We want a folding camera quadcopter for people of 14 and up who are buying their first drone. They fly from our 2.4 GHz handset and watch the picture on a phone over Wi-Fi. It will sell under our brand as a set with the handset, at about $49. A contract maker builds 100,000 a year, and I need the aircraft at about $13 from the factory. They are a toy maker that moulds plastic. They want plain two-part moulds, with moving side pieces only where there is no way round them. Assembly is benches of people with screwdrivers and hand presses, with no welding and no wet glue.

It should hover for 18 minutes, on about 18 W, from the pack that we already stock: 3.7 V, 1,800 mAh, 68 × 30 × 9 mm, 35 g, with its own leads. Owners swap the pack without tools. Keep the whole thing under 200 g with the pack in. Ready to fly it may be 340 mm across the spinning blades either way, and 95 mm tall. Folded with the propellers on, it must go into a 250 mm wide backpack pocket. The shop tray is 180 × 145 × 60 mm for the aircraft alone; the propellers get a pocket of their own.

It gets used in living rooms and on dry lawns, so leave 25 mm of air under the camera when it stands, and keep grass and dirt out of the works. It must hold its height when the pilot lets go of the stick. The camera should tilt by hand from level to at least 50° down and stay put. I want lights that show all four corners from below. People will drop it, so a 1 m fall on to a hard floor mustn't break it or throw the battery out.

# The design

**Eighteen minutes from one small cell**

The pack decides the rotors. It holds 3.7 V × 1.8 Ah = 6.7 Wh. If I use 85 % of that at 18 W, I get 0.31 h, or just under 19 minutes, so there is almost nothing to waste. I budget 155 g for the aircraft, but the pieces as drawn add up to about 176 g, so I size the lift for 176 g. That is 1.73 N, or 0.43 N a rotor.

The ideal hover power of a rotor is T^1.5/√(2ρA). Four propellers of 142 mm need 5.8 W. Four of 65 mm, small enough to sit straight on cheap motors, need 142/65 times as much, or 12.7 W. That leaves 5 W of the 18 for every loss in blades, motors and electronics, so small propellers are out.

A large propeller turns slowly and wants torque: I estimate 4.9 mN·m at 4,800 rpm in hover. A brushed coreless motor of 8.5 × 20 mm gives about 1.2 mN·m continuously, so it can't drive that directly. Brushless motors could, but each needs a three-phase driver, where a brushed one needs a single transistor. At $13 for the whole aircraft I choose brushed motors and a gear. Ten teeth drive 53 at module 0.3, a ratio of 5.3 on 9.45 mm centres. At 88 % efficiency the rotor gets 1.2 × 5.3 × 0.88 = 5.6 mN·m continuously, against 4.9 in hover, and about 8.7 at full throttle. Before the cell sags, full thrust is 0.85 N a rotor, 3.4 N in all. With the cell's sag and the leads' drop I expect 1.75 times the weight on a fresh cell, and 1.4 times at 3.5 V.

**Folding four pods into a 60 mm tray**

Each pod holds the motor, the gear and a light. From the bottom of its light dome to the top of the propeller's drive it is 41 mm tall. Folding the front arms over the rear ones would stack 82 mm, so all four must fold in one layer, toward the middle of each side. This also lets one arm serve all four corners, from one mould.

The hinges stand at x ±54.7 and y ±47, the rotors 40 mm out from them, and the arms fold 120°. Folded, the pods' centres on each side are 29.8 apart. The pods are 28.8 across, so 1 mm is left. A longer arm would make them meet, so the fold fixes the rotor spacing at 156 × 159 mm, and the 142 mm discs clear each other by about 14.

Each shoulder also needs a screw to close the shells. Turning the arm on that screw is the obvious hinge, but it is 5.5 mm further in, and with the rotors kept in place the pods' centres would fold to 12 mm apart. I put the screw off-centre inside a hollow post 14.8 mm across, and the arm's ring turns on the post. The middle of the post stays free for the four leads, which drop through on the hinge axis and only twist when the arm folds.

A tapering blade hangs from the upper shell and drops behind a cam on the ring. I estimate that it holds the open arm with at least 85 mN·m, or 2 N at the pod, against 9 mN·m of rotor torque. A dog inside the ring stops the arm at both ends.

**Standing over grass, and still flat**

Fixed legs would leave the folded airframe 77.5 mm tall, so the legs fold too. Each is a U on a pivot 37.6 mm above the ground, splayed 21° outward against a stop, so that weight holds it open. It folds 93° inward under the belly. Two sprung leaves in the shoulder's floor click on its cams. The pivot lies in half bearings formed alternately from above and below, so the lower shell needs no side pins. The leg itself does need them, one for each end of its pivot hole, and I accept that.

**Battery, camera and electronics**

The pack lies in a belly bay 10.4 mm deep, behind a door with two tongues in front and a hairpin latch behind. In a fall the pack bows the door, so the tongues reach 4.5 mm over the belly, and three ribs 2.4 mm high stiffen the door. They stand outside, so that the door's plate meets the pouch only with foam. The battery socket is on a flying lead, and the plugs are mated outside the belly and then stowed ahead of the cell.

A servo for the camera costs money and mass that the brief doesn't ask for. The camera sits in a drum on two trunnions in the chin, where two squeezed O-rings give the friction. A lug on the drum meets the belly at level and the keeper plate at 60° down.

The flight board carries the controller, inertial chip, receiver and motor switches. Its barometer lies under open-cell foam, which keeps draught and light off it, for the height hold. Each motor draws up to 2.6 A, so it has a 3 A plug; the lights use smaller 1 A plugs. If a motor is blocked, the controller sees the current and cuts all four.

**Materials and moulds**

At 100,000 a year every plastic piece is injection moulded. Shells, arms, covers, caps, legs, door and camera parts are ABS, with walls mostly of 1.0 to 1.3 mm. The domes are diffusing polycarbonate, the propellers polypropylene, the wheels acetal and the pinions PA6. Where the two halves of a mould shut on each other inside a piece, most edges lean 3.5°, which gives windows, slots and the latch's catch without slides.

The rotor shaft is headed from stainless wire, hardened and ground, and runs in two bought oil-filled bronze bushes. Its head bears under the lower one and carries the lift: 0.85 N on a ring from 1.5 to 2.7 mm across is 0.2 MPa. Motors, bushes, cell, camera module, Wi-Fi board, switch, plugs, O-rings and screws are bought.

The rotor blows dust down on its own gears, so the pod cap closes over wheel and pinion. The pinion stands 1.5 mm higher than the room under the cap's plain curve, and gets a small hood. The cap's eye is 7.6 mm across round a propeller stem of 6.4, which leaves a gap of 0.6; open windows and a notch for the pinion would leave gaps of 5 to 9. The motor's air has its own way in. Two screened ducts in the cap stand over openings of 6.8 × 1.8 mm in the pod's deck, 12 mm² each, and from there the air runs down beside the can.

**Building and repairing it**

Each arm is built on the bench. Bushes and motor are pressed in, the wheel is pressed on its shaft, the light board is screwed on, and the leads are laid in. The cover then goes on with two pressed pegs and one screw, and the cap with one screw. The lower shell takes the legs, camera, video board, switch cap and flight board, then the four arms with their plugs. The upper shell closes everything with eight screws. Propellers, cell and door come last. To change a motor, the shop opens the hull, unplugs the arm and lifts it out, then takes out the cover's screw and prises the cover's pegs out of the arm. I expect the pegs to hold about 90 N when new and 22 N once the plastic has relaxed.

**Check against the brief**

- Size ready to fly: met, 299 × 301 mm across the discs and 82 mm tall, against 340 and 95.
- Backpack pocket: met, about 225 mm wide of the 250 with the propellers on, but the owner has to line up the blades by hand.
- Shop tray: met, 163 × 131 × 54 mm with the propellers off, in a tray of 180 × 145 × 60. Each comes off with a screw.
- Mass: met, at 155 g budgeted and about 176 g as drawn, under the 200 g allowed.
- Hover of 18 minutes at 18 W: to be tested. The 19 minutes is an upper limit, and no motor has been measured.
- Air under the camera: met, 29 mm where 25 are wanted.
- Camera tilt: met, 0 to 60°, past the 50° needed. Whether the friction lasts is to be tested.
- Battery: met in size and latch, open on the plug. The stocked pack has 69.5 × 31 × 10.4 mm of room, and is swapped without tools, by a fingernail on the latch. I have drawn a BT2.0 plug. The buyer still has to say whether the pack's leads end in one, and whether its protection board passes the nearly 11 A of full throttle; if not, socket or pack must change.
- Height hold, handset and Wi-Fi link, and lights seen from below: to be tested.
- 1 m fall: to be tested, above all on door, legs and pods.
- Dirt: not met at the chin, otherwise to be tested. A baffle beside each folded arm shields the hull, and the closed pod cap leaves the gears only the gap of 0.6 mm round the propeller's stem. Finer dust can still pass there, and the hinges have no seals. The two air ducts have no mesh, so dust and fine bits of grass can get in beside the motor and the rotor's lower bush. The chin's window is open for about 3 mm between its upper edge and the camera's drum, straight into the hull, and needs a lip there; the legs' leaves stand in slots of 1 mm. How much dirt gets in at all these places, and how warm the motor gets on the air from its two ducts, has to be tested.
- Moulds and benches: met. Only the leg has side pins, and there is no welding or wet glue, but the leads must arrive soldered to their boards. The price is 38 screws in each aircraft.
- $13: not costed. Brushed motors, one arm for four corners, two-part moulds and a hand-set camera serve it, but boards, bought parts, moulding and bench time have to be priced before release.

The weakest point is lift near the end of a charge, when 1.4 times the weight leaves little for wind. Before release I have to work out what wind it can hold against at 3.5 V, and lighten the pieces toward the budgeted 155 g if that is too little for a lawn.

design.py (build123d, millimetres) builds the pieces and their assembly, and ends with product, the parts list, where each made piece names the folder of its shop programs. Its other words: bodies: what moves as one, the first standing still; joins: how the copies of a body hold; joints: a tree, each at 0 in the pose drawn; holds_by: the pair that keeps a setting, or hand, or load; stops: copies that meet at the end of a range; couples: gears, screws, belts and cables; followers: pushed along until they touch; cables: drawn only; order: each copy with the way it comes from, and how far; show: about six seconds of the product at work; limbs: a latch, tab or flap that bends as part of its piece; yearly: how many are made in a year; spec: the ratings, loads, sizes and flows of such a product; turn: leaves its place by turning; drives: what moves each axis; tools: tool points with their payload; balances: it walks, flies, swims or balances. Part 1 of 3:

FILE: design.py
import functools
import math

from build123d import *


# The nose points to -x. Along an arm, u runs outward from its hinge and v across, toward the side it folds to.
WALL, THIN, RIB, DRAFT = 1.1, 1.0, 0.48, 0.75  # shells, small mouldings, half a rib, degrees
LOWER_WALL = 1.0  # the lower shell is gated in its middle, and fills thinner; its belly keeps the full wall
SHUT_OFF, INSIDE_R = 3.5, 0.5  # the lean of edges at which the halves of a mould shut on each other; the round in corners between walls

# Stations: front left, rear left, rear right, front right
STATIONS = {"front left": (-1, -1), "rear left": (1, -1), "rear right": (1, 1), "front right": (-1, 1)}
HINGE_X, HINGE_Y, ARM_ANGLE, ARM_LENGTH = 54.7, 47, 54, 40  # the hinges lie under the shoulders' points
FOLD = 120  # all four arms fold so far, in any order: the pods of a side then lie 1 apart, and the airframe is 131 wide
PROPELLER_ANGLES = (181, 36, 105, 109)

# Tapping screws for plastics
SCREW, PILOT, CLEAR, HEAD_ROOM, BOSS = 1.7, 1.35, 1.9, 3.5, 3.6
SMALL_SCREW, SMALL_PILOT, SMALL_CLEAR, SMALL_HEAD_ROOM, SMALL_BOSS = 1.4, 1.1, 1.6, 3.0, 3.2
PILOT_DEPTH = 4.8

# Fits: O-rings are squeezed a fifth; press fits are tight by so much on plain seats, on the bushes and on crush ribs
RING_CORD, RING_GAP = 1, 0.8
PRESS, BUSH_PRESS, CRUSH = 0.04, 0.06, 0.2

# Hull
SEAM, BELLY, BELLY_EDGE = 52, 32, 3
HULL_HALF, HULL_STRAIGHT = 28.8, 30
NOSE, NOSE_CORNER = -81.3, (-74.5, 23)
TAIL, TAIL_CORNER, TAIL_CHEEK = 81.5, (69.3, 23.6), (77.3, 13)
HULL_ROWS = [(SEAM, 0, 0), (47, 0.3, 3), (41, 1, 6.1), (36, 2.8, 9.1), (BELLY, 6, 12.5)]  # z, tuck of the sides, tuck of the ends
DECK_TOP, DECK_SWEEP, DECK_CAMBER = 62.5, 800, 100  # height, radius along, radius across
NOSE_RIB_X, NOSE_RIB_Y, NOSE_RIB_W, NOSE_RIB_H = (-75, -53), 2.2, 1.0, 0.4

# Roof and shoulders
RIDGE, FORK_X, ROOF_END = 70.1, -19.7, 71.8
EAVE_Y, EAVE_Z, EAVE_X = 18.5, 63.3, (-13.2, 57.9)
NOTCH_X, NOTCH_Z, ROOF_EDGE, DECK_EDGE = -39.4, 63.9, 0.7, 1.2
UPRIGHT = 1.15  # the upright walls of roof and shoulders are so much thicker than the skin
RIDGE_LAND = (0.5, 0.1)  # the Y's ridges are flattened: depth at the fork, and how far the land runs out above their ends
SHOULDER_TIP, SHOULDER_CORNER, SHOULDER_SCREW_U, SHOULDER_SEAT = 9.5, (0.2, 12.2), -5.5, 58
SHOULDER_ROOT, SHOULDER_FLARE = -41.5, (16.2, 14.9)  # u, and the half widths there on the folding and the other side
FRONT_TIP_Z, REAR_TIP_Z, REAR_RISE, REAR_FALL = 63, 60.5, 0.045, 0.27
SHOULDER_UNDER, SHOULDER_EDGE, TRAY_U = 41, 1.5, -3.5  # TRAY_U: the centre of the lower shoulder's round end
WINDOW_BACK, WINDOW_REACH, WINDOW_PLAY = 11.8, 30, 0.3

# Arm hinge: the arm's ring turns on a wide hollow post, which holds the shoulder's screw and passes the leads
ARM_UNDER, ARM_RIM, ARM_TOP, ARM_HALF, BARREL_R, NECK_R = 45.9, 48.1, 55, 7, 8.8, 4
POST_D, POST_WALL, POST_HALF, POST_FRONT_TOP, POST_CORE, HINGE_PLAY, HINGE_FLOAT = 14.8, 1.2, 4.2, 48.4, 1.8, 0.2, 0.15
DOG_U, DOG_HALF = 5.3, 2.2  # the stop dog inside the ring
NECK_WALL, FLARE, FLARE_R = 1.3, (22, 31.5, 11), 25  # the neck widens into the pod: from u, to u, half width; its blend
CAM_R, CAM_H = 9.7, 1.6  # cams on the ring
CAMS = [(155.6, 170.7, 189.3, 204.4), (84, 89.5, 92, 112), (248, 268, 270.5, 276)]  # foot, crest, crest, foot: the open catch, and the folded click for either hand
FINGER_U, FINGER_V, FINGER_T, FINGER_ROOT, FINGER_BEVEL = -8.4, (-3, -10.3), (1.1, 1.7), 57.5, 40  # the blade that catches them, drawn free; T at tip and root

# Pod
POD_R, BAND_TOP, POD_DECK, SPIGOT_R = 14.4, 63.5, 66, 13.05
CAP_KNEE, CAP_CROWN, CAP_TOP, CAP_EYE = 65.6, (7.8, 71.8), 72.5, 4.8
CAP_NOTCH, CAP_WINDOW, CAP_WINDOW_R, CAP_WINDOW_CORNER = 9, 6.6, (9.8, 12), 0.6
CAP_HOOD, CAP_STEM_HOLE, DUCT_R, DUCT_ANGLES = 7.2, 7.6, 8.7, (135, -135)  # the hood covers the pinion; the ducts' screens clear the gear's tips by 0.5
CAP_SCREW_R, CAP_SEAT, CAP_BOSS = 11.1, 68, 4.7  # the boss clears the gear's tips by 0.6
DOME_R, EAR_W, EAR_R = 10.6, 5.4, 12.4
PEG_D, PEG_R, PEG_TOP, PEG_BOSS = 1.6, 12.2, 51.5, 3.8
PEG_RIBS, PEG_RIB_W, PEG_CRUSH, PEG_FLOOR = 4, 0.2, 0.1, PEG_TOP + 0.3  # crush ribs in each peg's socket
COVER_SCREW_U, COVER_SEAT, COVER_EDGE = 16, 47.5, 1.8
LIGHT_BOARD, LIGHT_BOARD_END, LIGHT_SCREW_R, LIGHT_Z, LIGHT_KEY = (14.5, 8, 0.8), 11.5, 7, ARM_RIM, 10
MOTOR_LEAD, LIGHT_LEAD, LEAD_NOTCH = 0.9, 0.7, 1.7  # 26 and 30 AWG; a notch in the ring grips them
LEAD_REST_U, LEAD_REST_W, LEAD_REST_TOP = 7.9, 1.2, SEAM - MOTOR_LEAD - LIGHT_LEAD  # a rib of the cover shuts that notch under the leads
LIGHT_PADS, LIGHT_HOLE = (3, 2.4), 0.7

# Drive
MODULE, PINION_TEETH, GEAR_TEETH, SHIFT, BACKLASH = 0.3, 10, 53, 0.45, 0.12
CENTRES, RATIO = MODULE * (PINION_TEETH + GEAR_TEETH) / 2, GEAR_TEETH / PINION_TEETH
MOTOR_D, MOTOR_L, MOTOR_SHAFT, MOTOR_REACH, MOTOR_GRIP, MOTOR_CAP, MOTOR_TUBE, MOTOR_TAILS = 8.5, 20, 1, 5, 10, 0.4, 10.7, 1.7
MOTOR_U, MOTOR_Z, MOTOR_RIBS = ARM_LENGTH - CENTRES, POD_DECK - THIN, (0, 130, -130)
DECK_VENT, TUBE_VENT, CUP_VENT = (9.7, 11.5, 6.8), (-0.6, 3.2), (-3.7, 1.4, 4.4)  # the motor's air: radii and width; from and to u; u, width and length
CUP_U, CUP_D, CUP_UNDER, CUP_EDGE = MOTOR_U - 1, 13.4, 41.1, 2.5  # the cover's cup under the motor's tail
BUSH_D, BUSH_BORE, BUSH_L, BUSH_EDGE, TUBE_BORE, TUBE_END = 4, 1.5, 2, 0.2, 3, 53
JOURNAL_D, KNURL_D, KNURL_L, SHAFT_L, SHAFT_HEAD, END_PLAY = 1.46, 1.4, 6, 19.5, (2.7, 0.8), 0.25
SHAFT_Z = TUBE_END - END_PLAY
GEAR_Z, GEAR_HUB, GEAR_FACE, GEAR_RIM_R, GEAR_HOLES = POD_DECK + 0.05, 0.65, 2, 6.5, (6, 4.4, 2.4)
PINION_Z, PINION_BORE, STOP_FLOOR = 65.9, 0.97, 0.85  # gear and pinion are pressed on until the shaft meets the floor of the bore
PINION_FACE = MOTOR_Z + MOTOR_REACH + STOP_FLOOR - PINION_Z
SLEEVE_D, SLEEVE_FLATS, SLEEVE_TOP, SLEEVE_PLAY, SLEEVE_GATE = 4, 3.2, 77.5, 0.06, (1.3, 0.9)
GATE_ROOM = 0.6  # the depth of a pocket that takes a gate's vestige

# Propeller; heights from the top of its hub
HUB_TOP, PROP_R, PROP_HUB, PROP_STEM, PROP_RECESS, PROP_FLOOR = 82, 71, (8.4, 4.6), (6.6, 12), 3.8, 1.5
BLADE_ROWS = [(1.5, 4.1, -0.5, -2.4, -3.2, 0.3), (13.8, 3.9, -0.7, -14.9, -9.4, 1.1), (PROP_R, 2.3, -2.3, -8.6, -3.8, 0.5)]  # radius, leading y, z, trailing y, z, camber
BLADE_EDGE, BLADE_MIDDLE, BLADE_CORNER = 0.8, 1.2, 3

# Legs
LEG_U, LEG_Z, LEG_SPLAY, LEG_FOLD = -1.5, 37.6, 21, 93
LEG_TOP, LEG_FOOT, LEG_SLOT, LEG_BRIDGE, LEG_EDGE = (17.6, 6.6), (11.6, 3.6), (9, 5.6), 3.6, 0.5  # widths and thicknesses, slot at top and foot
LEG_LENGTH = (LEG_Z - LEG_FOOT[1] / 2) / math.cos(math.radians(LEG_SPLAY))
LEG_HEAD, LEG_HEEL, PIVOT_D, LUG_MIDDLE, LUG_HALF, LUG_PLAY = 1.3, 5.6, 1.8, 1.2, 2.8, 0.1
LOBE_R, LOBE = 4.1, (20, 11.5, -60, -71)  # the cam on each bar: foot, crest, crest, foot, in degrees from the leg's axis
LEAF_L, LEAF_T, LEAF_END, LEAF_V, LEAF_SLOT = 13, 2.4, 1.2, (5.3, 9.8, 8.4), 1  # the leaves that catch it; v inside, and outside at root and tip
LEAF_TOOTH, LEAF_LIFT = (-0.75, -0.2, 0.2), 0.8  # u from the pivot of the steep flank's top and of the tooth's land; its height

# Battery bay and door
BAY_X, BAY_HALF, BAY_TOP, BAY_COVE = (-25, 56.5), 15.5, 43.5, 2.3
BAY_WINDOW_X, BAY_WINDOW = (18, 34), (13, 22, 3)  # they lighten the roof behind the board, between the pads: length, width, corner
FLOOR = BELLY + WALL
CELL, CELL_ROOM = (68, 30, 9), 69.5  # the pack with its protection board, and the room behind the stops
CELL_X = BAY_X[1] - CELL_ROOM / 2
TONGUE_Y, TONGUE_W, TONGUE_L, TONGUE_TIP, DOOR_PLAY = 10, 5, 6, (0.25, 1.5), 0.15  # the tip's underside and top, above the floor
DOOR_TILT = 12  # the door is hooked in at this angle
LATCH_W, LATCH_GAP, LATCH_TOP, LATCH_BARB, LATCH_PLAY = 8, 2, 42.5, 0.75, 0.4  # the barb dips 0.22 as the hairpin bends
PAD, PAD_X, DOOR_RIB_Y, DOOR_RIB_H = (10, 20, 2), (-4, 48), (-12, 0, 12), 2.4

# Electronics
BOARD_X, BOARD_HALF, BOARD_Z, BOARD_T, BOARD_CORNER = (-35, 9), 19, 49, 1.0, 2
BOARD_TOP = BOARD_Z + BOARD_T
BOARD_SCREWS = [(x, y) for x in (-23.5, -1.5) for y in (-15, 15)]
SOCKET_X, MOTOR_SOCKET_Y, LIGHT_SOCKET_Y = {-1: -31.5, 1: 5.5}, 8.7, 15.7
MOTOR_PLUG = (2, 2.5, 7.5, 3.8, 6, 8, 1)  # JST EH: ways, pitch, length, width, height, mated height, hole
SMALL_PLUG = (2, 1.25, 4.25, 3.2, 4.2, 5.7, 0.5)  # Molex PicoBlade, for the lights
VIDEO_PLUG, VIDEO_SOCKET = (2, 1.5, 4.5, 3.5, 4.5, 5.6, 0.73), (-26, 0)  # JST ZH, so that the video board's supply and a light can't be swapped
CAMERA_PLUG, CAMERA_SOCKET_X = (3, 1.25, 5.5, 3.2, 4.2, 5.7, 0.5), -2.5  # PicoBlade, on the video board
BATTERY_PLUG, BATTERY_PADS, BATTERY_LEAD = (2, 2, 6.4, 4, 8, 13, 1.2), (-19.5, 0), 1.6  # BT2.0 on flying leads of 22 AWG
BATTERY_SOCKET = (-21, -6.5, FLOOR + BATTERY_PLUG[3] / 2)  # the mated pair is stowed on the door, ahead of the cell
SWITCH_X, SWITCH_HOLE = -31, 0.9
KNOB, KNOB_FLANGE, KNOB_PROUD, KNOB_PLAY, KNOB_OVERRUN = (3.8, 4.4), (7, 12), 1, 0.3, 0.4
BAROMETER, AERIAL_PAD, AERIAL_HOLE = (-12.5, 14.5), (-9, -17), 0.7
FOAM, FOAM_POST, FOAM_TOP = (7, 7, 4), 6, BOARD_TOP + 4.6  # stuck to a tube of the upper shell; its dry face presses 0.35 on the barometer's lid
VIDEO_X, VIDEO_Z, VIDEO_BOARD, VIDEO_SCREW_Y = -45, 38.5, (16, 25, 1), 10
SHELL_SCREWS = [(x, side * y) for x, y in ((-55, 17), (62, 11)) for side in (-1, 1)]
RIB_X, RIB_DEPTH, RIB_RISE = 12, 2, 2

# Power switch, as on its data sheet
SLIDE_SWITCH_L = 8.5  # body length along the travel
SLIDE_SWITCH_W = 3.7  # body width
SLIDE_SWITCH_H = 3.5  # body height, along the lever
SLIDE_SWITCH_TURN = 0  # 0: lever up from the board, 90: lever level with the board
SLIDE_SWITCH_MID = 1.75  # height of the body's middle above the board
SLIDE_SWITCH_LEVER = 4  # how far the lever stands out
SLIDE_SWITCH_LEVER_X = 2  # lever size along the travel
SLIDE_SWITCH_LEVER_Y = 1.5  # lever size across
SLIDE_SWITCH_TRAVEL = 2  # travel from one position to the next
SLIDE_SWITCH_WAYS = 2  # positions
SLIDE_SWITCH_PINS = [[-2.5, 0], [0, 0], [2.5, 0]]  # pins' places on the board, x and y
SLIDE_SWITCH_PEGS = []  # x of the frame's solder legs, if it has them
SLIDE_SWITCH_PIN = 0.6  # pin width

# Camera in the chin
CAMERA_X, CAMERA_Z, CAMERA_TILT, DRUM_R, DRUM_HALF = -66, 37, 60, 8, 9
TRUNNION_D, CRADLE_T, CRADLE_HALF = 4, 1.4, 4.5
MODULE_BODY, MODULE_LENS, DRUM_SCREW_Y, DRUM_CABLE = (8, 3.5), (6, 4.1), 5.9, (2.4, 2.6)  # the last: width of the leads' slot, and their height in it
KEEPER_Z, KEEPER_SCREW, CHIN_TOP, STOP_T = 45.5, (-62.5, 13), 43.5, 1.5


def sin(angle):
    return math.sin(math.radians(angle))


def cos(angle):
    return math.cos(math.radians(angle))


def polar(radius, angle):
    return radius * cos(angle), radius * sin(angle)


def lean(height, draft=DRAFT):
    return abs(height) * math.tan(math.radians(draft))


def on_arm(u, v, station):
    """The point u, v of an open arm, in plan."""
    return station[0] * (HINGE_X + u * cos(ARM_ANGLE) - v * sin(ARM_ANGLE)), station[1] * (HINGE_Y + u * sin(ARM_ANGLE) + v * cos(ARM_ANGLE))


def heading(station):
    return math.degrees(math.atan2(station[1] * sin(ARM_ANGLE), station[0] * cos(ARM_ANGLE)))


def sense(station):
    """1 where the arm folds anticlockwise; that rotor turns clockwise."""
    return station[0] * station[1]


HINGES = [Location((*on_arm(0, 0, s), 0), heading(s)) for s in STATIONS.values()]
SHOULDER_SCREWS = [on_arm(SHOULDER_SCREW_U, 0, s) for s in STATIONS.values()]


def inset(points, by):
    """A polygon with each side moved inward."""
    pairs = list(zip(points, points[1:] + points[:1]))
    turn = math.copysign(1, sum(a[0] * b[1] - a[1] * b[0] for a, b in pairs))
    normals = [Vector(a[1] - b[1], b[0] - a[0]).normalized() * turn for a, b in pairs]
    moved = [Vector(p) + (m + n) * (by / (1 + m.dot(n))) for p, m, n in zip(points, normals[-1:] + normals, normals)]
    return [(p.X, p.Y) for p in moved]


def flat(points, z):
    with BuildSketch(Plane.XY.offset(z)) as sketch:
        with BuildLine():
            Polyline(points, close=True)
        make_face()
    return sketch.sketch


def prism(points, root, tip, draft=DRAFT):
    """A drafted extrusion that has the given outline at its tip, and grows toward its root."""
    with BuildPart() as body:
        loft([flat(inset(points, -lean(tip - root, draft)), root), flat(points, tip)], ruled=True)
    return body.part


def slab(x0, x1, y0, y1, root, tip, draft=DRAFT):
    return prism([(x0, y0), (x1, y0), (x1, y1), (x0, y1)], root, tip, draft)


def post(d, root, tip, draft=DRAFT):
    """A boss or a core pin: d across at its tip, and thicker toward its root."""
    radii = (d / 2 + lean(tip - root, draft), d / 2)
    with BuildPart() as body:
        with Locations((0, 0, (root + tip) / 2)):
            if draft:
                Cone(*(radii if tip > root else radii[::-1]), abs(tip - root))
            else:
                Cylinder(d / 2, abs(tip - root))
    return body.part


def bore(d, z0, z1):
    return post(d, z0, z1, 0)


def mouth(d, z, way, edge=0.25):
    """The lead-in of a hole that opens at z, upward for way 1."""
    return post(d - 0.2, z + way * 0.1, z - way * (edge + 0.1), 45)


def pilot(z, way, d=PILOT, depth=PILOT_DEPTH, draft=0):
    """A blind hole that is d across at half its depth."""
    with BuildPart() as hole:
        add(post(d - lean(depth, draft), z, z - way * depth, draft))
        add(mouth(d, z, way, 0.15))
    return hole.part


# ---------------------------------------------------------------- shells


def hull_plan(z, side=0.0, end=0.0):
    """The hull's outline at z, tucked in at the sides and at the ends."""
    at = lambda x, y: (x * (1 - end / TAIL), y * (1 - side / HULL_HALF))
    with BuildSketch(Plane.XY.offset(z)) as plan:
        with BuildLine():
            ThreePointArc(at(NOSE_CORNER[0], -NOSE_CORNER[1]), at(NOSE, 0), at(*NOSE_CORNER))
            for way in (1, -1):
                TangentArc(at(-HULL_STRAIGHT, way * HULL_HALF), at(NOSE_CORNER[0], way * NOSE_CORNER[1]), tangent=(-1, 0))
                Line(at(-HULL_STRAIGHT, way * HULL_HALF), at(HULL_STRAIGHT, way * HULL_HALF))
                TangentArc(at(HULL_STRAIGHT, way * HULL_HALF), at(TAIL_CORNER[0], way * TAIL_CORNER[1]), tangent=(1, 0))
                ThreePointArc(at(TAIL_CORNER[0], way * TAIL_CORNER[1]), at(TAIL_CHEEK[0], way * TAIL_CHEEK[1]), at(TAIL, 0))
        make_face()
    return plan.sketch


def crown(drop):
    """All that lies under the doubly curved deck."""
    half, sweep = HULL_HALF + 3, 7
    top = DECK_TOP - drop
    edge = top - DECK_CAMBER + math.sqrt(DECK_CAMBER**2 - half**2)
    axis = Axis((0, 0, DECK_TOP - DECK_SWEEP), (0, 1, 0))
    with BuildSketch(Plane.YZ) as section:
        with BuildLine():
            ThreePointArc((-half, edge), (0, top), (half, edge))
            Polyline((half, edge), (half, BELLY), (-half, BELLY), (-half, edge))
        make_face()
    with BuildPart() as body:
        revolve(section.sketch.rotate(axis, -sweep), axis, 2 * sweep)
    return body.part


def sky(apex, first, second, drop, reach=4):
    """All that lies over the roof facet between two lines from its apex."""
    apex, first, second = (Vector(p) - Vector(0, 0, drop) for p in (apex, first, second))
    with BuildPart() as body:
        extrude(Face(Wire.make_polygon([apex, apex + (first - apex) * reach, apex + (second - apex) * reach])), 60, dir=(0, 0, 1))
    return body.part


def shoulder_point(station):
    u, v = SHOULDER_CORNER
    return [on_arm(u, v, station), on_arm(SHOULDER_TIP, 0, station), on_arm(u, -v, station)]


def walls(plan, wall):
    """Walls that rise from the seam with draft."""
    top = RIDGE + 2
    return prism(inset(plan, wall * UPRIGHT + lean(top - SEAM, 1)), SEAM - bool(wall), top, 1)


def brows(body, corners=True):
    """The edges where upright walls meet the top, and where they meet each other."""
    edges = dict.fromkeys(edge for face in body.faces() if abs(face.normal_at().Z) < 0.1 for edge in face.edges())
    return [edge for edge in edges if (edge.bounding_box().max if corners else edge.bounding_box().min).Z > SEAM + 1]


def roof(wall):
    """The Y: a gabled spine that forks into the two front shoulders."""
    half = [(EAVE_X[1], EAVE_Y), (EAVE_X[0], EAVE_Y), *shoulder_point((-1, 1))]
    plan = [(ROOF_END, 0), *half, (NOTCH_X, 0), *[(x, -y) for x, y in half[::-1]]]
    fork, drop = (FORK_X, 0, RIDGE), wall * 1.06

    def corner(k, z):
        """Where a ridge or valley that falls to z on the outside meets corner k of these walls."""
        outer, inner = (math.dist(inset(plan, by)[k], fork[:2]) for by in (0, wall * UPRIGHT))
        z += (RIDGE - z) * (1 - inner / outer)
        return (*inset(plan, wall * UPRIGHT + lean(z - drop - SEAM, 1))[k], z)

    with BuildPart() as body:
        add(walls(plan, wall))
        for way in (1, -1):
            lines = [corner(0, RIDGE), corner(2 * way, EAVE_Z), corner(4 * way, FRONT_TIP_Z), corner(6, NOTCH_Z)]
            for first, second in zip(lines, lines[1:]):
                add(sky(fork, first, second, drop), mode=Mode.SUBTRACT)
        for end in (Vector(corner(0, RIDGE)), Vector(corner(4, FRONT_TIP_Z)), Vector(corner(-4, FRONT_TIP_Z))):  # a tapering land on each ridge
            low, across = Vector(fork) - Vector(0, 0, RIDGE_LAND[0]), (end - Vector(fork)).cross(Vector(0, 0, 1)).normalized() * 5
            add(sky(end + Vector(0, 0, RIDGE_LAND[1]), low + across, low - across, drop, 1.2), mode=Mode.SUBTRACT)
        fillet(brows(body), INSIDE_R if wall else ROOF_EDGE)
    return body.part


def rear_shoulder(station, wall):
    ridge = lambda u, v: (*on_arm(u, v, station), REAR_TIP_Z + (SHOULDER_TIP - u) * REAR_RISE - abs(v) * REAR_FALL)
    with BuildPart() as body:
        add(walls([on_arm(SHOULDER_ROOT, SHOULDER_FLARE[0], station), *shoulder_point(station), on_arm(SHOULDER_ROOT, -SHOULDER_FLARE[1], station)], wall))
        for v in (10, -10):
            add(sky(ridge(SHOULDER_ROOT - 4, 0), ridge(0, 0), ridge(SHOULDER_ROOT - 4, v), wall * 1.04), mode=Mode.SUBTRACT)
        fillet(brows(body), INSIDE_R if wall else ROOF_EDGE)
    return body.part


@functools.cache
def upper_form(wall=0.0):
    """The upper shell as one solid; with a wall, the room in it."""
    tuck = wall + lean(DECK_TOP + 1 - SEAM, 1.5)
    with BuildPart() as form:
        loft([hull_plan(SEAM - bool(wall), wall, wall), hull_plan(DECK_TOP + 1, tuck, tuck)], ruled=True)
        add(crown(wall * 1.04), mode=Mode.INTERSECT)
        fillet(brows(form, False), INSIDE_R if wall else DECK_EDGE)
        add(roof(wall))
        for way in (1, -1):
            add(rear_shoulder((1, way), wall))
    return form.part


def lower_shoulder(station, wall):
    """A round-ended tray under the arm's root."""
    def plan(z, by):
        u, v = TRAY_U + 1, SHOULDER_CORNER[1] + 0.2 - by
        root = [on_arm(SHOULDER_ROOT + 6 + by, way * (flare - 0.6 - by), station) for way, flare in zip((1, -1), SHOULDER_FLARE)]
        with BuildSketch(Plane.XY.offset(z)) as sketch:
            with BuildLine():
                Polyline(on_arm(u, v, station), *root, on_arm(u, -v, station))
                ThreePointArc(on_arm(u, v, station), on_arm(TRAY_U + math.hypot(1, v), 0, station), on_arm(u, -v, station))
            make_face()
        return sketch.sketch

    with BuildPart() as body:
        loft([plan(SEAM + bool(wall), wall), plan(SHOULDER_UNDER + wall, wall + lean(SEAM - SHOULDER_UNDER, 1))], ruled=True)
        fillet(body.faces().sort_by(Axis.Z)[0].edges(), SHOULDER_EDGE - wall)
    return body.part


@functools.cache
def lower_form(wall=0.0):
    """The lower shell as one solid; with a wall, the room in it."""
    rows = []
    for k, (z, side, end) in enumerate(HULL_ROWS):
        above, below = HULL_ROWS[max(k - 1, 0)], HULL_ROWS[min(k + 1, len(HULL_ROWS) - 1)]
        slopes = [(below[i] - above[i]) / (above[0] - below[0]) for i in (1, 2)]
        rise = {SEAM: 0.5 * bool(wall), BELLY: wall * WALL / LOWER_WALL}.get(z, 0)
        rows.append(hull_plan(z + rise, *(tuck + wall * math.hypot(1, slope) - rise * slope for tuck, slope in zip((side, end), slopes))))
    with BuildPart() as form:
        loft(rows)
        fillet(form.faces().sort_by(Axis.Z)[0].edges(), BELLY_EDGE - wall)
        for station in STATIONS.values():
            add(lower_shoulder(station, wall))
    return form.part


def swept(start, end, reach):
    """A sector between two flanks: one lies so far beside the open arm's axis, the other so far beside the folded arm's."""
    flank = Vector(reach, end).rotate(Axis.Z, FOLD)
    return [(-(end + start * cos(FOLD)) / sin(FOLD), -start), (reach, -start), polar(reach, FOLD / 3), polar(reach, 0.8 * FOLD), (flank.X, flank.Y)]


def arm_window(station, root, tip):
    """The room that an arm and its cams sweep through the shoulder's wall."""
    return prism([on_arm(u, v, station) for u, v in swept(CAM_R + WINDOW_PLAY, WINDOW_BACK, WINDOW_REACH)], root, tip, SHUT_OFF)


def baffle(station, root, tip):
    """The wall that the folded arm lies beside; it keeps dirt out of the hull."""
    near, far = LEAF_L + 0.5, WINDOW_REACH - 4
    corners = [Vector(reach, WINDOW_BACK + 0.4 + off).rotate(Axis.Z, FOLD) for reach, off in ((near, 0), (far, 0), (far, WALL), (near, WALL))]
    return prism([on_arm(p.X, p.Y, station) for p in corners], root, tip, 0.55)


def post_room(root, tip):
    """The inside of a hinge post, less the boss of the shoulder's screw."""
    with BuildPart() as room:
        add(post(POST_D - 2 * POST_WALL - 2 * lean(tip - root, 0.55), tip, root, 0.55))
        with Locations((SHOULDER_SCREW_U, 0)):
            add(post(BOSS + 0.3, root, tip, 0.55), mode=Mode.SUBTRACT)
    return room.part


def upper_post(station):
    """It reaches into the top of the arm's ring; the ring's dog runs in its gap, and stops on either end."""
    face = DOG_HALF + 0.02 - lean(RIDGE - ARM_TOP)
    with BuildPart() as spigot:
        with Locations(Location((*on_arm(0, 0, station), 0), heading(station))):
            add(post(POST_D, RIDGE, SEAM + 0.25, 0.55))
            add(post(POST_D - 0.5, SEAM + 0.25, SEAM, 45))  # lead-in
            add(post_room(RIDGE, SEAM), mode=Mode.SUBTRACT)
        add(prism([on_arm(u, v, station) for u, v in swept(face, face, POST_D)], SEAM - 1, RIDGE), mode=Mode.SUBTRACT)
    return spigot.part


def finger_plan(station, thick, by=0.0):
    (edge, far), back, bevel = FINGER_V, FINGER_U - thick, polar(0.8, FINGER_BEVEL)
    plan = [(FINGER_U, edge), (FINGER_U - bevel[1], edge + bevel[0]), (back, edge + bevel[0]), (back, far), (FINGER_U, far)]
    return [on_arm(u, v, station) for u, v in inset(plan, by)]


def finger(station):
    """A tapering blade that hangs from the roof. Its bevelled edge lies behind the cam of the open arm, and presses that on to its stop.
    A crest bends it 0.8; at rest it is bent under 0.1, so that it doesn't creep."""
    tip, root = FINGER_T
    grown, back = -lean(FINGER_ROOT - ARM_UNDER, 0.55), FINGER_U - root - 3
    with BuildPart() as blade:
        loft([flat(finger_plan(station, tip, 0.15), ARM_UNDER), flat(finger_plan(station, tip), ARM_UNDER + 0.2), flat(finger_plan(station, root, grown), FINGER_ROOT),
              flat(finger_plan(station, root, 2 * grown), 2 * FINGER_ROOT - ARM_UNDER)], ruled=True)
        for v, start in ((FINGER_V[0] - 1, SHOULDER_SCREW_U), (FINGER_V[1] + 2.5, FINGER_U - 0.5)):  # ribs that give it the same root under either roof
            add(prism([on_arm(u, v + off, station) for u, off in ((start, RIB), (back, RIB), (back, -RIB), (start, -RIB))], RIDGE, FINGER_ROOT))
    return blade.part


def upper_windows():
    return [arm_window(station, SEAM - 1, ARM_TOP + HINGE_FLOAT) for station in STATIONS.values()]


def lower_windows():
    return [arm_window(station, SEAM + 1, ARM_UNDER - WINDOW_PLAY) for station in STATIONS.values()]


def upper_fittings():
    with BuildPart() as fittings:
        with Locations(*SHOULDER_SCREWS):
            add(post(HEAD_ROOM + 2 * THIN, RIDGE, ARM_TOP + HINGE_FLOAT))  # it and the shoulder's point keep the ring down
        with Locations(*SHELL_SCREWS):
            add(post(BOSS, RIDGE, SEAM))
        with Locations(BAROMETER):
            add(post(FOAM_POST, RIDGE, FOAM_TOP))
            add(post(FOAM_POST - 2 * THIN - 2 * lean(RIDGE - FOAM_TOP), FOAM_TOP, RIDGE), mode=Mode.SUBTRACT)
        for station in STATIONS.values():
            add([upper_post(station), finger(station), baffle(station, RIDGE, SEAM)])
        hinge_room = [hinge * bore(2 * BARREL_R, SEAM, ARM_TOP + HINGE_FLOAT) for hinge in HINGES]
        add(upper_form(WALL / 2).fuse(slab(NOSE, TAIL, -2 * HINGE_Y, 2 * HINGE_Y, BELLY, SEAM, 0), *hinge_room), mode=Mode.INTERSECT)
    return fittings.part


def nose_ribs():
    """Two fine ribs that follow the nose's curve."""
    axis = Axis((0, 0, DECK_TOP - DECK_SWEEP), (0, 1, 0))
    start, end = (math.degrees(math.asin(x / DECK_SWEEP)) for x in NOSE_RIB_X)
    with BuildSketch(Plane.YZ) as section:
        with Locations((NOSE_RIB_Y, DECK_TOP), (-NOSE_RIB_Y, DECK_TOP)):
            Trapezoid(NOSE_RIB_W + 0.6, 2 * NOSE_RIB_H, 60)
    with BuildPart() as ribs:
        revolve(section.sketch.rotate(axis, start), axis, end - start)
    return ribs.part


def make_upper_shell():
    with BuildPart() as shell:
        add(upper_form())
        add(upper_form(WALL), mode=Mode.SUBTRACT)
        add(upper_windows(), mode=Mode.SUBTRACT)
        add(nose_ribs())
        add(upper_fittings())
        with Locations(*SHOULDER_SCREWS):
            add(post(HEAD_ROOM - 0.1, RIDGE, SHOULDER_SEAT), mode=Mode.SUBTRACT)
            add(bore(CLEAR, SEAM, RIDGE), mode=Mode.SUBTRACT)
        with Locations(*SHELL_SCREWS):
            add(pilot(SEAM, -1, depth=PILOT_DEPTH - 0.2), mode=Mode.SUBTRACT)
    return shell.part


DOOR_X, DOOR_HALF = (BAY_X[0] - 0.2, BAY_X[1] + 0.2), BAY_HALF + 1
LATCH_END = BAY_X[1] + WALL + LATCH_GAP + THIN
CRADLE_Y = DRUM_HALF + RING_GAP


def bay(grow=0.0, root=BELLY - 1):
    """The battery's pocket, with the recess for the door's latch."""
    with BuildPart() as body:
        add(slab(BAY_X[0] - grow, BAY_X[1] + grow, -BAY_HALF - grow, BAY_HALF + grow, root, BAY_TOP + grow))
        add(slab(BAY_X[1] - 2, LATCH_END + grow, -LATCH_W / 2 - 0.4 - grow, LATCH_W / 2 + 0.4 + grow, root, BAY_TOP + grow))
        fillet(body.edges().filter_by_position(Axis.Z, root + 1, SEAM), INSIDE_R + grow)
    return body.part


def bay_coves():
    """They blend the bay's sides into the floor, and back the door's rebate."""
    side = BAY_HALF + LOWER_WALL + lean(BAY_TOP + LOWER_WALL - FLOOR)
    with BuildPart() as coves:
        with BuildSketch(Plane.YZ.offset(BAY_X[0])):
            with Locations((0, BELLY)):
                Rectangle(2 * (side + BAY_COVE), WALL + BAY_COVE, align=(Align.CENTER, Align.MIN))
            with Locations(*[(way * (side + BAY_COVE), FLOOR + BAY_COVE) for way in (1, -1)]):
                Circle(BAY_COVE + 0.05, mode=Mode.SUBTRACT)
        extrude(amount=BAY_X[1] - BAY_X[0])
    return coves.part


def lower_post():
    """Two arcs of the hinge post, each with a step on which the ring lies. The front one is low, so that the leads pass over it."""
    root = SHOULDER_UNDER + 0.5
    with BuildPart() as arcs:
        add(post(POST_D, root, SEAM - 0.3, 0.55))
        add(post(POST_D - 0.6, SEAM - 0.3, SEAM, 45))  # lead-in
        add(post(2 * BARREL_R - 0.2, root, ARM_UNDER))
        add(post_room(root, SEAM), mode=Mode.SUBTRACT)
        half = POST_HALF - lean(SEAM - root, 0.55)
        add(slab(-POST_D, POST_D, -half, half, root, SEAM, 0.55), mode=Mode.INTERSECT)
        add(slab(0, POST_D, -POST_D, POST_D, SEAM, POST_FRONT_TOP, 0), mode=Mode.SUBTRACT)
    return arcs.part


def leaf_plan(way, slot=0.0, past=0.0):
    """The outline of a leg's leaf, or of the window in which it stands."""
    inner, root, tip = LEAF_V
    start, end = LEG_U - LEAF_L - past, LEG_U + LEAF_END + 1.3 * slot
    return [(start, way * (inner - slot)), (end, way * (inner - slot)), (end, way * (tip + slot)), (start, way * (root + slot))]


def leaf_windows():
    return [prism(leaf_plan(way, LEAF_SLOT), ARM_UNDER, SHOULDER_UNDER, 0) for way in (1, -1)]


def leaves():
    """Two tapering leaves in the shoulder's floor. A tooth on each drops before the cam of the standing leg, and behind that of the folded one."""
    under, top, lifted = SHOULDER_UNDER, SHOULDER_UNDER + LEAF_T, SHOULDER_UNDER + LEAF_LIFT
    side = [(-LEAF_L - 1, under), (-LEAF_L, under), *zip(LEAF_TOOTH, (lifted, under, under)), (LEAF_END, lifted), (LEAF_END, top), (-LEAF_L - 1, top)]
    with BuildPart() as pair:
        with BuildSketch(Plane.XZ):
            with BuildLine():
                Polyline([(LEG_U + u, z) for u, z in side], close=True)
            make_face()
        extrude(amount=SHOULDER_CORNER[1], both=True)
        add(Compound([prism(leaf_plan(way, past=1), under - 1, top + 1, 0) for way in (1, -1)]).fuse(), mode=Mode.INTERSECT)
    return pair.part


def lower_fittings():
    with BuildPart() as fittings:
        add(bay(LOWER_WALL))
        add(bay_coves())
        add([baffle(station, SHOULDER_UNDER, SEAM) for station in STATIONS.values()])
        with Locations(*HINGES):
            add(lower_post())
            add(slab(LEG_U + PIVOT_D, SHOULDER_TIP, -SHOULDER_CORNER[1], SHOULDER_CORNER[1], SHOULDER_UNDER, SHOULDER_UNDER + 1.8))  # pad over the leg's heels
            for way in (1, -1):  # pads that root the leaves
                add(slab(LEG_U - LEAF_L - 3.5, LEG_U - LEAF_L, way * LEAF_V[0], way * SHOULDER_FLARE[0], SHOULDER_UNDER, SHOULDER_UNDER + LEAF_T, 0))
        with Locations(*BOARD_SCREWS):
            add(post(BOSS, BELLY, BOARD_Z))
        with Locations(*SHELL_SCREWS):
            add(post(HEAD_ROOM + 2 * THIN, BELLY, SEAM))
        with Locations((VIDEO_X, VIDEO_SCREW_Y), (VIDEO_X, -VIDEO_SCREW_Y)):
            add(post(BOSS, BELLY, VIDEO_Z))
        for way in (1, -1):
            add(slab(CAMERA_X - CRADLE_HALF, CAMERA_X + CRADLE_HALF, way * (CRADLE_Y + 0.1), way * (CRADLE_Y + CRADLE_T), BELLY, KEEPER_Z, 0.6))
            with Locations((KEEPER_SCREW[0], way * KEEPER_SCREW[1])):
                add(post(BOSS, BELLY, KEEPER_Z))
            for x in (-RIB_X, RIB_X):
                add(slab(x - 0.45, x + 0.45, way * (HULL_HALF - LOWER_WALL - RIB_DEPTH), way * (HULL_HALF + 1), BELLY, SEAM, 0.6))
        add(lower_form(LOWER_WALL / 2), mode=Mode.INTERSECT)
        for way in (1, -1):
            for x in (-RIB_X, RIB_X):  # the ribs' heads locate the upper shell
                add(slab(x - 0.45, x + 0.45, way * (HULL_HALF - LOWER_WALL - RIB_DEPTH), way * (HULL_HALF - WALL - 0.15), SEAM, SEAM + RIB_RISE, 0))
    return fittings.part


def pivot_slot(v0, v1, root):
    """Half of a leg's bearing, from v0 to v1 at its axis, formed by a tapering, round-nosed blade that comes from root."""
    half, way = PIVOT_D / 2, math.copysign(1, root - LEG_Z)
    wide, nose = half + lean(root - LEG_Z, SHUT_OFF), lean(PIVOT_D, SHUT_OFF)
    with BuildPart() as slot:
        with BuildSketch(Plane.XZ):
            with BuildLine():
                Polyline((LEG_U - half, LEG_Z), (LEG_U - wide, root), (LEG_U + wide, root), (LEG_U + half, LEG_Z))
                ThreePointArc((LEG_U - half, LEG_Z), (LEG_U, LEG_Z - way * half), (LEG_U + half, LEG_Z))
            make_face()
        extrude(amount=LEG_SLOT[0], both=True)
        add(slab(LEG_U - LUG_HALF, LEG_U + LUG_HALF, v0 + nose, v1 - nose, root, LEG_Z - way * PIVOT_D, SHUT_OFF), mode=Mode.INTERSECT)
    return slot.part


def saddle_slots():
    return [pivot_slot(LUG_MIDDLE, LEG_SLOT[0] / 2 + 0.1, ARM_UNDER + 0.1), pivot_slot(-LEG_SLOT[0] / 2 - 0.1, -LUG_MIDDLE, ARM_UNDER + 0.1)]


def leg_lug():
    """The pivot lies on two outer half bearings, which take the pull of a landing, and under a middle one; the mould needs no side pins."""
    half = LEG_SLOT[0] / 2 - LUG_PLAY - lean(SHOULDER_UNDER - LEG_Z, 0.6) * 2
    with BuildPart() as lug:
        add(slab(LEG_U - LUG_HALF, LEG_U + LUG_HALF, -half, half, SHOULDER_UNDER + 0.5, LEG_Z - LUG_HALF, 0.6))
        add(pivot_slot(-LUG_MIDDLE, LUG_MIDDLE, BELLY), mode=Mode.SUBTRACT)
    return lug.part


def belly_openings():
    """What is formed from below: the door's rebate and slots, and the ways for the battery's socket and its lead, and for the switch."""
    length, width = BATTERY_PLUG[2:4]
    slot = (KNOB[0] / 2 + KNOB_PLAY, (KNOB[1] + SLIDE_SWITCH_TRAVEL) / 2 + KNOB_OVERRUN)
    x, y = BATTERY_PADS
    return [
        slab(*DOOR_X, -DOOR_HALF, DOOR_HALF, BELLY - 1, FLOOR),
        *[slab(BAY_X[0] - WALL - 0.3, BAY_X[0] + 1, c - TONGUE_W / 2 - 0.3, c + TONGUE_W / 2 + 0.3, BELLY - 1, FLOOR + 1.8, SHUT_OFF) for c in (TONGUE_Y, -TONGUE_Y)],
        slab(x - width / 2 - 0.7, x + width / 2 + 0.7, y - length / 2 - 0.7, y + length / 2 + 0.7, BAY_TOP - 1, BAY_TOP + LOWER_WALL),
        slab(SWITCH_X - slot[0], SWITCH_X + slot[0], -slot[1], slot[1], BELLY - 1, FLOOR),
    ]


def chin_window():
    return slab(NOSE, CAMERA_X + DRUM_R - 0.4, -DRUM_HALF - 0.4, DRUM_HALF + 0.4, BELLY - 1, CHIN_TOP, 0.6)


def latch_slot():
    """Open to the top, so that the core forms the ledge on which the door's barb catches."""
    return slab(LATCH_END - 0.3, LATCH_END + WALL + 0.4, -LATCH_W / 2 + 1.1, LATCH_W / 2 - 1.1, BAY_TOP + 2 * WALL, FLOOR, SHUT_OFF)


def make_lower_shell():
    with BuildPart() as shell:
        add(lower_form())
        add(lower_form(LOWER_WALL), mode=Mode.SUBTRACT)
        add(lower_windows(), mode=Mode.SUBTRACT)
        add(lower_fittings())
        with Locations(*HINGES):
            add(leg_lug())
            add([*saddle_slots(), *leaf_windows()], mode=Mode.SUBTRACT)
            add(leaves())
        with Locations(*SHOULDER_SCREWS):
            add(pilot(SEAM, 1), mode=Mode.SUBTRACT)
            add(post(POST_CORE, BELLY, SEAM - PILOT_DEPTH - WALL, 0.6), mode=Mode.SUBTRACT)
        add(bay(), mode=Mode.SUBTRACT)
        add([*belly_openings(), chin_window(), latch_slot()], mode=Mode.SUBTRACT)
        with BuildSketch(Plane.XY.offset(BAY_TOP)):
            with Locations(*[(x, 0) for x in BAY_WINDOW_X]):
                RectangleRounded(*BAY_WINDOW)
        extrude(amount=LOWER_WALL, mode=Mode.SUBTRACT)
        stop = BAY_X[1] - CELL_ROOM
        add([slab(stop - THIN, stop, way * (BAY_HALF - 2.5), way * (BAY_HALF + 0.5), BAY_TOP + 0.5, FLOOR + 1.5, 0.6) for way in (1, -1)])  # keep the cell off its plug
        with Locations(*SHELL_SCREWS):
            add(post(HEAD_ROOM, BELLY - 1, SEAM - WALL), mode=Mode.SUBTRACT)
            add(bore(CLEAR, BELLY, SEAM), mode=Mode.SUBTRACT)
        with Locations(*BOARD_SCREWS):
            add(pilot(BOARD_Z, 1, depth=PILOT_DEPTH - 0.2), mode=Mode.SUBTRACT)
        for way in (1, -1):
            with Locations((VIDEO_X, way * VIDEO_SCREW_Y)):
                add(pilot(VIDEO_Z, 1), mode=Mode.SUBTRACT)
            with Locations((KEEPER_SCREW[0], way * KEEPER_SCREW[1])):
                add(pilot(KEEPER_Z, 1), mode=Mode.SUBTRACT)
        with BuildSketch(Plane.XZ) as cradle:  # open bearings for the camera's trunnions
            half = TRUNNION_D / 2 + 0.1
            with BuildLine():
                Polyline((CAMERA_X - half, CAMERA_Z), (CAMERA_X - half - 0.15, KEEPER_Z + 1), (CAMERA_X + half + 0.15, KEEPER_Z + 1), (CAMERA_X + half, CAMERA_Z))
                ThreePointArc((CAMERA_X - half, CAMERA_Z), (CAMERA_X, CAMERA_Z - half), (CAMERA_X + half, CAMERA_Z))
            make_face()
        extrude(amount=CRADLE_Y + CRADLE_T + 0.3, both=True, mode=Mode.SUBTRACT)
    return shell.part


# ---------------------------------------------------------------- arm and pod


def neck_plan(by):
    half = [(0, ARM_HALF), (FLARE[0], ARM_HALF), FLARE[1:], (ARM_LENGTH, FLARE[2])]
    return inset(half + [(u, -v) for u, v in half[::-1]], by)


def arm_plan(z, barrel, neck):
    """Barrel and neck, each drawn in by so much."""
    with BuildSketch(Plane.XY.offset(z)) as plan:
        Circle(BARREL_R - barrel)
        with BuildLine():
            Polyline(neck_plan(neck), close=True)
        make_face()
        fillet(plan.vertices().filter_by_position(Axis.X, 1, BARREL_R), NECK_R + neck)
        fillet(plan.vertices().filter_by_position(Axis.X, FLARE[0] - 1, FLARE[0] + 1), FLARE_R + neck)
    return plan.sketch


def arm_form(wall=0.0):
    """The arm as one solid; with a wall, the room in it."""
    under = ARM_UNDER - bool(wall)
    band, neck, tuck = POD_R - lean(BAND_TOP - ARM_RIM) - wall, wall * NECK_WALL / THIN, lean(ARM_TOP - under, 1)
    with BuildPart() as form:
        loft([arm_plan(under, wall, neck), arm_plan(ARM_TOP - neck, wall + tuck, neck + tuck)], ruled=True)
        if not wall:
            fillet(form.faces().sort_by(Axis.Z)[-1].edges(), 0.6)
        with Locations((ARM_LENGTH, 0)):
            add(post(2 * band, under, BAND_TOP - wall))
            add(post(2 * (SPIGOT_R - wall), BAND_TOP - wall, POD_DECK - wall))
    return form.part


def arm_fittings():
    """Tubes, bosses and ribs that hang from the roof."""
    with BuildPart() as fittings:
        add(post(2 * BARREL_R - 0.3, ARM_TOP, ARM_UNDER))  # closes the ring across the neck
        with Locations((MOTOR_U, 0)):
            add(post(MOTOR_TUBE, POD_DECK, ARM_TOP - THIN))
        with Locations((COVER_SCREW_U, 0)):
            add(post(BOSS, ARM_TOP, COVER_SEAT + THIN))
        add(slab(BARREL_R - 1, MOTOR_U - MOTOR_D / 2 - 1.2, -RIB, RIB, ARM_TOP, SEAM + 0.3))  # stiffens the neck
        with Locations((ARM_LENGTH, 0)):
            add(post(BUSH_D + 2 * THIN, POD_DECK, TUBE_END))
            add(slab(MOTOR_D / 2 - CENTRES, -BUSH_D / 2, -RIB, RIB, POD_DECK, ARM_TOP))
            add(slab(LIGHT_SCREW_R, POD_R, -RIB, RIB, POD_DECK, LIGHT_Z))
            with Locations((LIGHT_SCREW_R, 0)):
                add(post(SMALL_BOSS, POD_DECK, LIGHT_Z))
            with Locations((CAP_SCREW_R, 0)):
                add(post(SMALL_BOSS, POD_DECK, CAP_SEAT - PILOT_DEPTH - 2 * THIN))
            for way in (1, -1):  # sockets for the cover's pegs
                add(slab(-PEG_BOSS / 2, PEG_BOSS / 2, way * (PEG_R - PEG_BOSS / 2), way * POD_R, POD_DECK, ARM_RIM))
        add(arm_form(THIN / 2), mode=Mode.INTERSECT)
    return fittings.part


def cam_plan(foot_r, crest_r, angles):
    """A lobe on a round hub, between four angles: foot, crest, crest, foot."""
    first, start, end, last = angles
    with BuildSketch() as plan:
        with BuildLine():
            Polyline(polar(crest_r, start), polar(foot_r, first), (0, 0), polar(foot_r, last), polar(crest_r, end))
            ThreePointArc(polar(crest_r, start), polar(crest_r, (start + end) / 2), polar(crest_r, end))
        make_face()
    return plan.sketch


def motor_vents():
    """The rotor's wash comes through the cap's ducts and the deck, and runs down both flanks of the can."""
    with BuildPart() as vents:
        with Locations(*[Location((ARM_LENGTH, 0, 0), angle) for angle in DUCT_ANGLES]):
            add(slab(*DECK_VENT[:2], -DECK_VENT[2] / 2, DECK_VENT[2] / 2, MOTOR_Z, POD_DECK, 0))
        half = MOTOR_TUBE / 2 + 0.25
        add(slab(MOTOR_U + TUBE_VENT[0], MOTOR_U + TUBE_VENT[1], -half, half, SEAM, MOTOR_Z))
    return vents.part

def make_arm():
    with BuildPart() as arm:
        add(arm_form())
        with Locations((MOTOR_U, 0)):  # the motor's tube bulges through the pod's wall
            add(post(MOTOR_TUBE, ARM_TOP - THIN / 2, POD_DECK))
        with BuildSketch(Plane.XY.offset(ARM_UNDER)):
            add([cam_plan(BARREL_R - 0.05, CAM_R, angles) for angles in CAMS])
        extrude(amount=CAM_H)
        add(arm_form(THIN), mode=Mode.SUBTRACT)
        add(arm_fittings())
        with BuildSketch(Plane.XY.offset(ARM_UNDER - 1)):  # the cover takes the lowest part of neck and pod
            Rectangle(2 * ARM_LENGTH, 4 * POD_R, align=(Align.MIN, Align.CENTER))
            Circle(CAM_R + 0.1, mode=Mode.SUBTRACT)
        extrude(amount=ARM_RIM - ARM_UNDER + 1, mode=Mode.SUBTRACT)
        with Locations((ARM_LENGTH, 0)):
            add(slab(LIGHT_KEY, EAR_R, -THIN / 2, THIN / 2, LIGHT_Z, ARM_UNDER + WALL + 0.1, 0))  # keys the light board
            with Locations((CAP_SCREW_R, 0)):
                add(post(SMALL_BOSS, POD_DECK - THIN / 2, CAP_SEAT - THIN))
        add(post(POST_D + HINGE_PLAY, ARM_UNDER - 1, ARM_TOP + 1, 0.55), mode=Mode.SUBTRACT)
        add(mouth(POST_D + HINGE_PLAY + 0.2, ARM_UNDER, -1), mode=Mode.SUBTRACT)
        add(slab(DOG_U, POST_D / 2 + 0.4, -DOG_HALF, DOG_HALF, ARM_TOP, SEAM + 0.3, 0))
        add(slab(DOG_U, BARREL_R + 2, -LEAD_NOTCH / 2, LEAD_NOTCH / 2, ARM_UNDER - 1, SEAM), mode=Mode.SUBTRACT)
        with Locations((COVER_SCREW_U, 0)):
            add(pilot(COVER_SEAT + THIN, -1, draft=DRAFT), mode=Mode.SUBTRACT)
        with Locations((MOTOR_U, 0)):  # a tapered seat with crush ribs
            add(post(MOTOR_D - 2 * PRESS, ARM_UNDER, MOTOR_Z, 0.9), mode=Mode.SUBTRACT)
            with Locations(*[Rot(0, 0, angle) for angle in MOTOR_RIBS]):
                add(slab((MOTOR_D - CRUSH) / 2, MOTOR_D / 2 + 0.5, -0.25, 0.25, MOTOR_Z, MOTOR_Z - MOTOR_GRIP, 0))
            add(bore(4.4, MOTOR_Z, POD_DECK), mode=Mode.SUBTRACT)  # the pinion passes
        add(motor_vents(), mode=Mode.SUBTRACT)
        with Locations((ARM_LENGTH, 0)):
            add(post(TUBE_BORE, TUBE_END, POD_DECK), mode=Mode.SUBTRACT)
            for z, way in ((TUBE_END, -1), (POD_DECK, 1)):
                add(bore(BUSH_D - BUSH_PRESS, z, z - way * BUSH_L), mode=Mode.SUBTRACT)
                add(mouth(BUSH_D - BUSH_PRESS, z, way, 0.15), mode=Mode.SUBTRACT)
            with Locations((LIGHT_SCREW_R, 0)):
                add(pilot(LIGHT_Z, -1, SMALL_PILOT, PILOT_DEPTH + 0.2, DRAFT), mode=Mode.SUBTRACT)
            with Locations((CAP_SCREW_R, 0)):
                add(pilot(CAP_SEAT - THIN, 1, SMALL_PILOT, draft=DRAFT), mode=Mode.SUBTRACT)
            with Locations((0, PEG_R), (0, -PEG_R)):
                add(pilot(ARM_RIM, -1, PEG_D + HINGE_PLAY, PEG_FLOOR - ARM_RIM), mode=Mode.SUBTRACT)
                with PolarLocations(0, PEG_RIBS, 45):  # they stand in the boss's thick corners, grip the peg, and hold the cover's far end shut
                    add(slab(PEG_D / 4, PEG_D / 2 + 0.3, -PEG_RIB_W / 2, PEG_RIB_W / 2, PEG_FLOOR, ARM_RIM + 0.3))
                add(bore(PEG_D - PEG_CRUSH, ARM_RIM, PEG_FLOOR), mode=Mode.SUBTRACT)
                add(post(PILOT - 0.1, PEG_FLOOR, BAND_TOP - 2.5, 0.55), mode=Mode.SUBTRACT)  # cores the socket
    return arm.part


def motor_cup(wall=0.0):
    """Room for the motor's tail and the bend of its leads."""
    with BuildPart() as cup:
        with Locations((CUP_U, 0)):
            add(post(CUP_D - 2 * wall, ARM_RIM - 0.5, CUP_UNDER + wall, SHUT_OFF))
        fillet(cup.faces().sort_by(Axis.Z)[0].edges(), CUP_EDGE - wall)
    return cup.part


def cover_form(wall=0.0):
    with BuildPart() as form:
        with BuildSketch(Plane.XY.offset(ARM_UNDER + wall)) as plan:
            with BuildLine():
                Polyline(neck_plan(wall), close=True)
            make_face()
            fillet(plan.vertices().filter_by_position(Axis.X, FLARE[0] - 1, FLARE[0] + 1), FLARE_R + wall)
            with Locations((ARM_LENGTH, 0)):
                Circle(POD_R - wall)
        extrude(amount=ARM_RIM - ARM_UNDER)
        fillet(form.faces().sort_by(Axis.Z)[0].edges(), COVER_EDGE - wall)
        add(motor_cup(wall))
    return form.part


def dome_hole():
    """It runs on through the cup, where the gap beside the dome lets the motor's air out."""
    return Pos(ARM_LENGTH, 0) * post(2 * DOME_R + 0.05, ARM_RIM, CUP_UNDER - 0.5)


def make_arm_cover():
    floor = ARM_UNDER + WALL
    with BuildPart() as cover:
        add(cover_form())
        add(cover_form(WALL), mode=Mode.SUBTRACT)
        add(bore(2 * (CAM_R + 0.3), ARM_UNDER, ARM_RIM), mode=Mode.SUBTRACT)
        add(slab(LEAD_REST_U, COVER_SCREW_U - HEAD_ROOM / 2 - THIN / 2, -LEAD_REST_W / 2, LEAD_REST_W / 2, ARM_UNDER + WALL / 2, LEAD_REST_TOP))  # keeps the leads above the hinge post
        with Locations((COVER_SCREW_U, 0)):  # sunk screw
            add(post(HEAD_ROOM + 2 * THIN, floor, COVER_SEAT + THIN))
            add(post(HEAD_ROOM, ARM_UNDER, COVER_SEAT), mode=Mode.SUBTRACT)
            add(bore(CLEAR, ARM_UNDER, ARM_TOP), mode=Mode.SUBTRACT)
        with Locations((ARM_LENGTH, PEG_R), (ARM_LENGTH, -PEG_R)):  # pegs that locate the dome and are pressed into the arm
            add(bore(PEG_D, floor - 0.3, PEG_TOP))
        chamfer(cover.edges().group_by(Axis.Z)[-1], 0.25)
        with Locations(*[(MOTOR_U + u, v) for u, v in (polar(MOTOR_D / 2, 120), polar(MOTOR_D / 2, -120))]):  # stops under the motor's rim
            add(post(1.3, CUP_UNDER + WALL - 0.3, MOTOR_Z - MOTOR_L - 0.2))
        u, width, length = CUP_VENT
        add(slab(MOTOR_U + u - width / 2, MOTOR_U + u + width / 2, -length / 2, length / 2, ARM_UNDER, CUP_UNDER, 0), mode=Mode.SUBTRACT)
        add(dome_hole(), mode=Mode.SUBTRACT)
    return cover.part


def cap_form(wall=0.0):
    rim = POD_R - lean(BAND_TOP - ARM_RIM) - wall
    thick = 1.5 * wall  # the crown is thicker, for knocks
    crest = (CAP_CROWN[0], CAP_CROWN[1] - thick)
    with BuildPart() as form:
        with BuildSketch(Plane.XZ):
            with BuildLine():
                side = Line((rim, BAND_TOP - bool(wall)), (rim - 0.05, CAP_KNEE))
                TangentArc(side @ 1, crest, tangent=side % 1)
                Polyline(crest, (CAP_EYE, CAP_TOP - thick), (0, CAP_TOP - thick), (0, BAND_TOP - bool(wall)), side @ 0)
            make_face()
        revolve(axis=Axis.Z)
        with Locations((-CENTRES, 0)):  # hood over the pinion
            add(post(CAP_HOOD - 2 * wall, CAP_KNEE, CAP_TOP - wall))
    return form.part


def cap_window():
    """It has its size 2 under the crown's top."""
    with BuildPart() as window:
        for z in (CAP_KNEE, CAP_TOP + 1):
            by = lean(z - CAP_KNEE, SHUT_OFF) - lean(CAP_TOP - 2 - CAP_KNEE, SHUT_OFF)
            with BuildSketch(Plane.XY.offset(z)) as plan:
                with Locations((sum(CAP_WINDOW_R) / 2, 0)):
                    Rectangle(CAP_WINDOW_R[1] - CAP_WINDOW_R[0] + 2 * by, CAP_WINDOW + 2 * by)
                fillet(plan.vertices(), CAP_WINDOW_CORNER + by)
        loft(ruled=True)
    return window.part


def cap_windows():
    """The upper ends of the two ducts for the motor's air."""
    return [Rot(0, 0, angle) * cap_window() for angle in DUCT_ANGLES]


def cap_ducts():
    """Screens that hang down to the deck, and part the motor's air from the gears."""
    half = CAP_WINDOW / 2 + 0.1
    with BuildPart() as ducts:
        with Locations(*[Rot(0, 0, angle) for angle in DUCT_ANGLES]):
            add(slab(DUCT_R, POD_R, -half - THIN, half + THIN, CAP_CROWN[1] - 1, POD_DECK + 0.1))
            add(slab(DUCT_R + THIN, POD_R + 1, -half, half, POD_DECK, CAP_TOP), mode=Mode.SUBTRACT)
    return ducts.part


def cap_openings():
    """The eye round the propeller's stem, and a notch in the rim that the motor's tube fills."""
    with BuildPart() as openings:
        add(post(CAP_STEM_HOLE, CAP_TOP + 1, CAP_TOP - 2))
        add(slab(-POD_R - 2, 1 - SPIGOT_R, -CAP_NOTCH / 2, CAP_NOTCH / 2, BAND_TOP - 1, POD_DECK + 0.1, SHUT_OFF))
    return openings.part


def make_pod_cap():
    with BuildPart() as cap:
        add(cap_form())
        add(cap_form(THIN), mode=Mode.SUBTRACT)
        add(cap_ducts())
        with Locations((CAP_SCREW_R, 0)):
            add(post(CAP_BOSS, CAP_TOP, CAP_SEAT - THIN))
        add(cap_form(), mode=Mode.INTERSECT)
        with Locations((CAP_SCREW_R, 0)):
            add(post(SMALL_HEAD_ROOM - 0.1, CAP_TOP, CAP_SEAT), mode=Mode.SUBTRACT)
            add(bore(SMALL_CLEAR, BAND_TOP, CAP_TOP), mode=Mode.SUBTRACT)
        add([cap_openings(), *cap_windows()], mode=Mode.SUBTRACT)
    return cap.part


def dome_notch():
    return Pos(CUP_U - ARM_LENGTH, 0) * post(CUP_D - 2 * WALL, ARM_RIM, CUP_UNDER + WALL, SHUT_OFF)


def make_light_dome():
    floor = ARM_UNDER + WALL
    with BuildPart() as dome:
        with BuildSketch(Plane.XZ):
            with Locations((0, floor)):
                Circle(DOME_R)
                Circle(DOME_R - WALL, mode=Mode.SUBTRACT)
                Rectangle(DOME_R, DOME_R, align=(Align.MIN, Align.MAX), mode=Mode.INTERSECT)
        revolve(axis=Axis.Z)
        with BuildSketch(Plane.XY.offset(floor)):  # forked ears, trapped round the cover's pegs
            Circle(EAR_R)
            Circle(DOME_R - WALL, mode=Mode.SUBTRACT)
            Rectangle(EAR_W, 2 * PEG_R, mode=Mode.INTERSECT)
            with Locations((0, PEG_R), (0, -PEG_R)):
                Circle(PEG_D / 2 + 0.1, mode=Mode.SUBTRACT)
        extrude(amount=ARM_RIM - floor)
        add(dome_notch(), mode=Mode.SUBTRACT)  # the motor's tail passes
    return dome.part
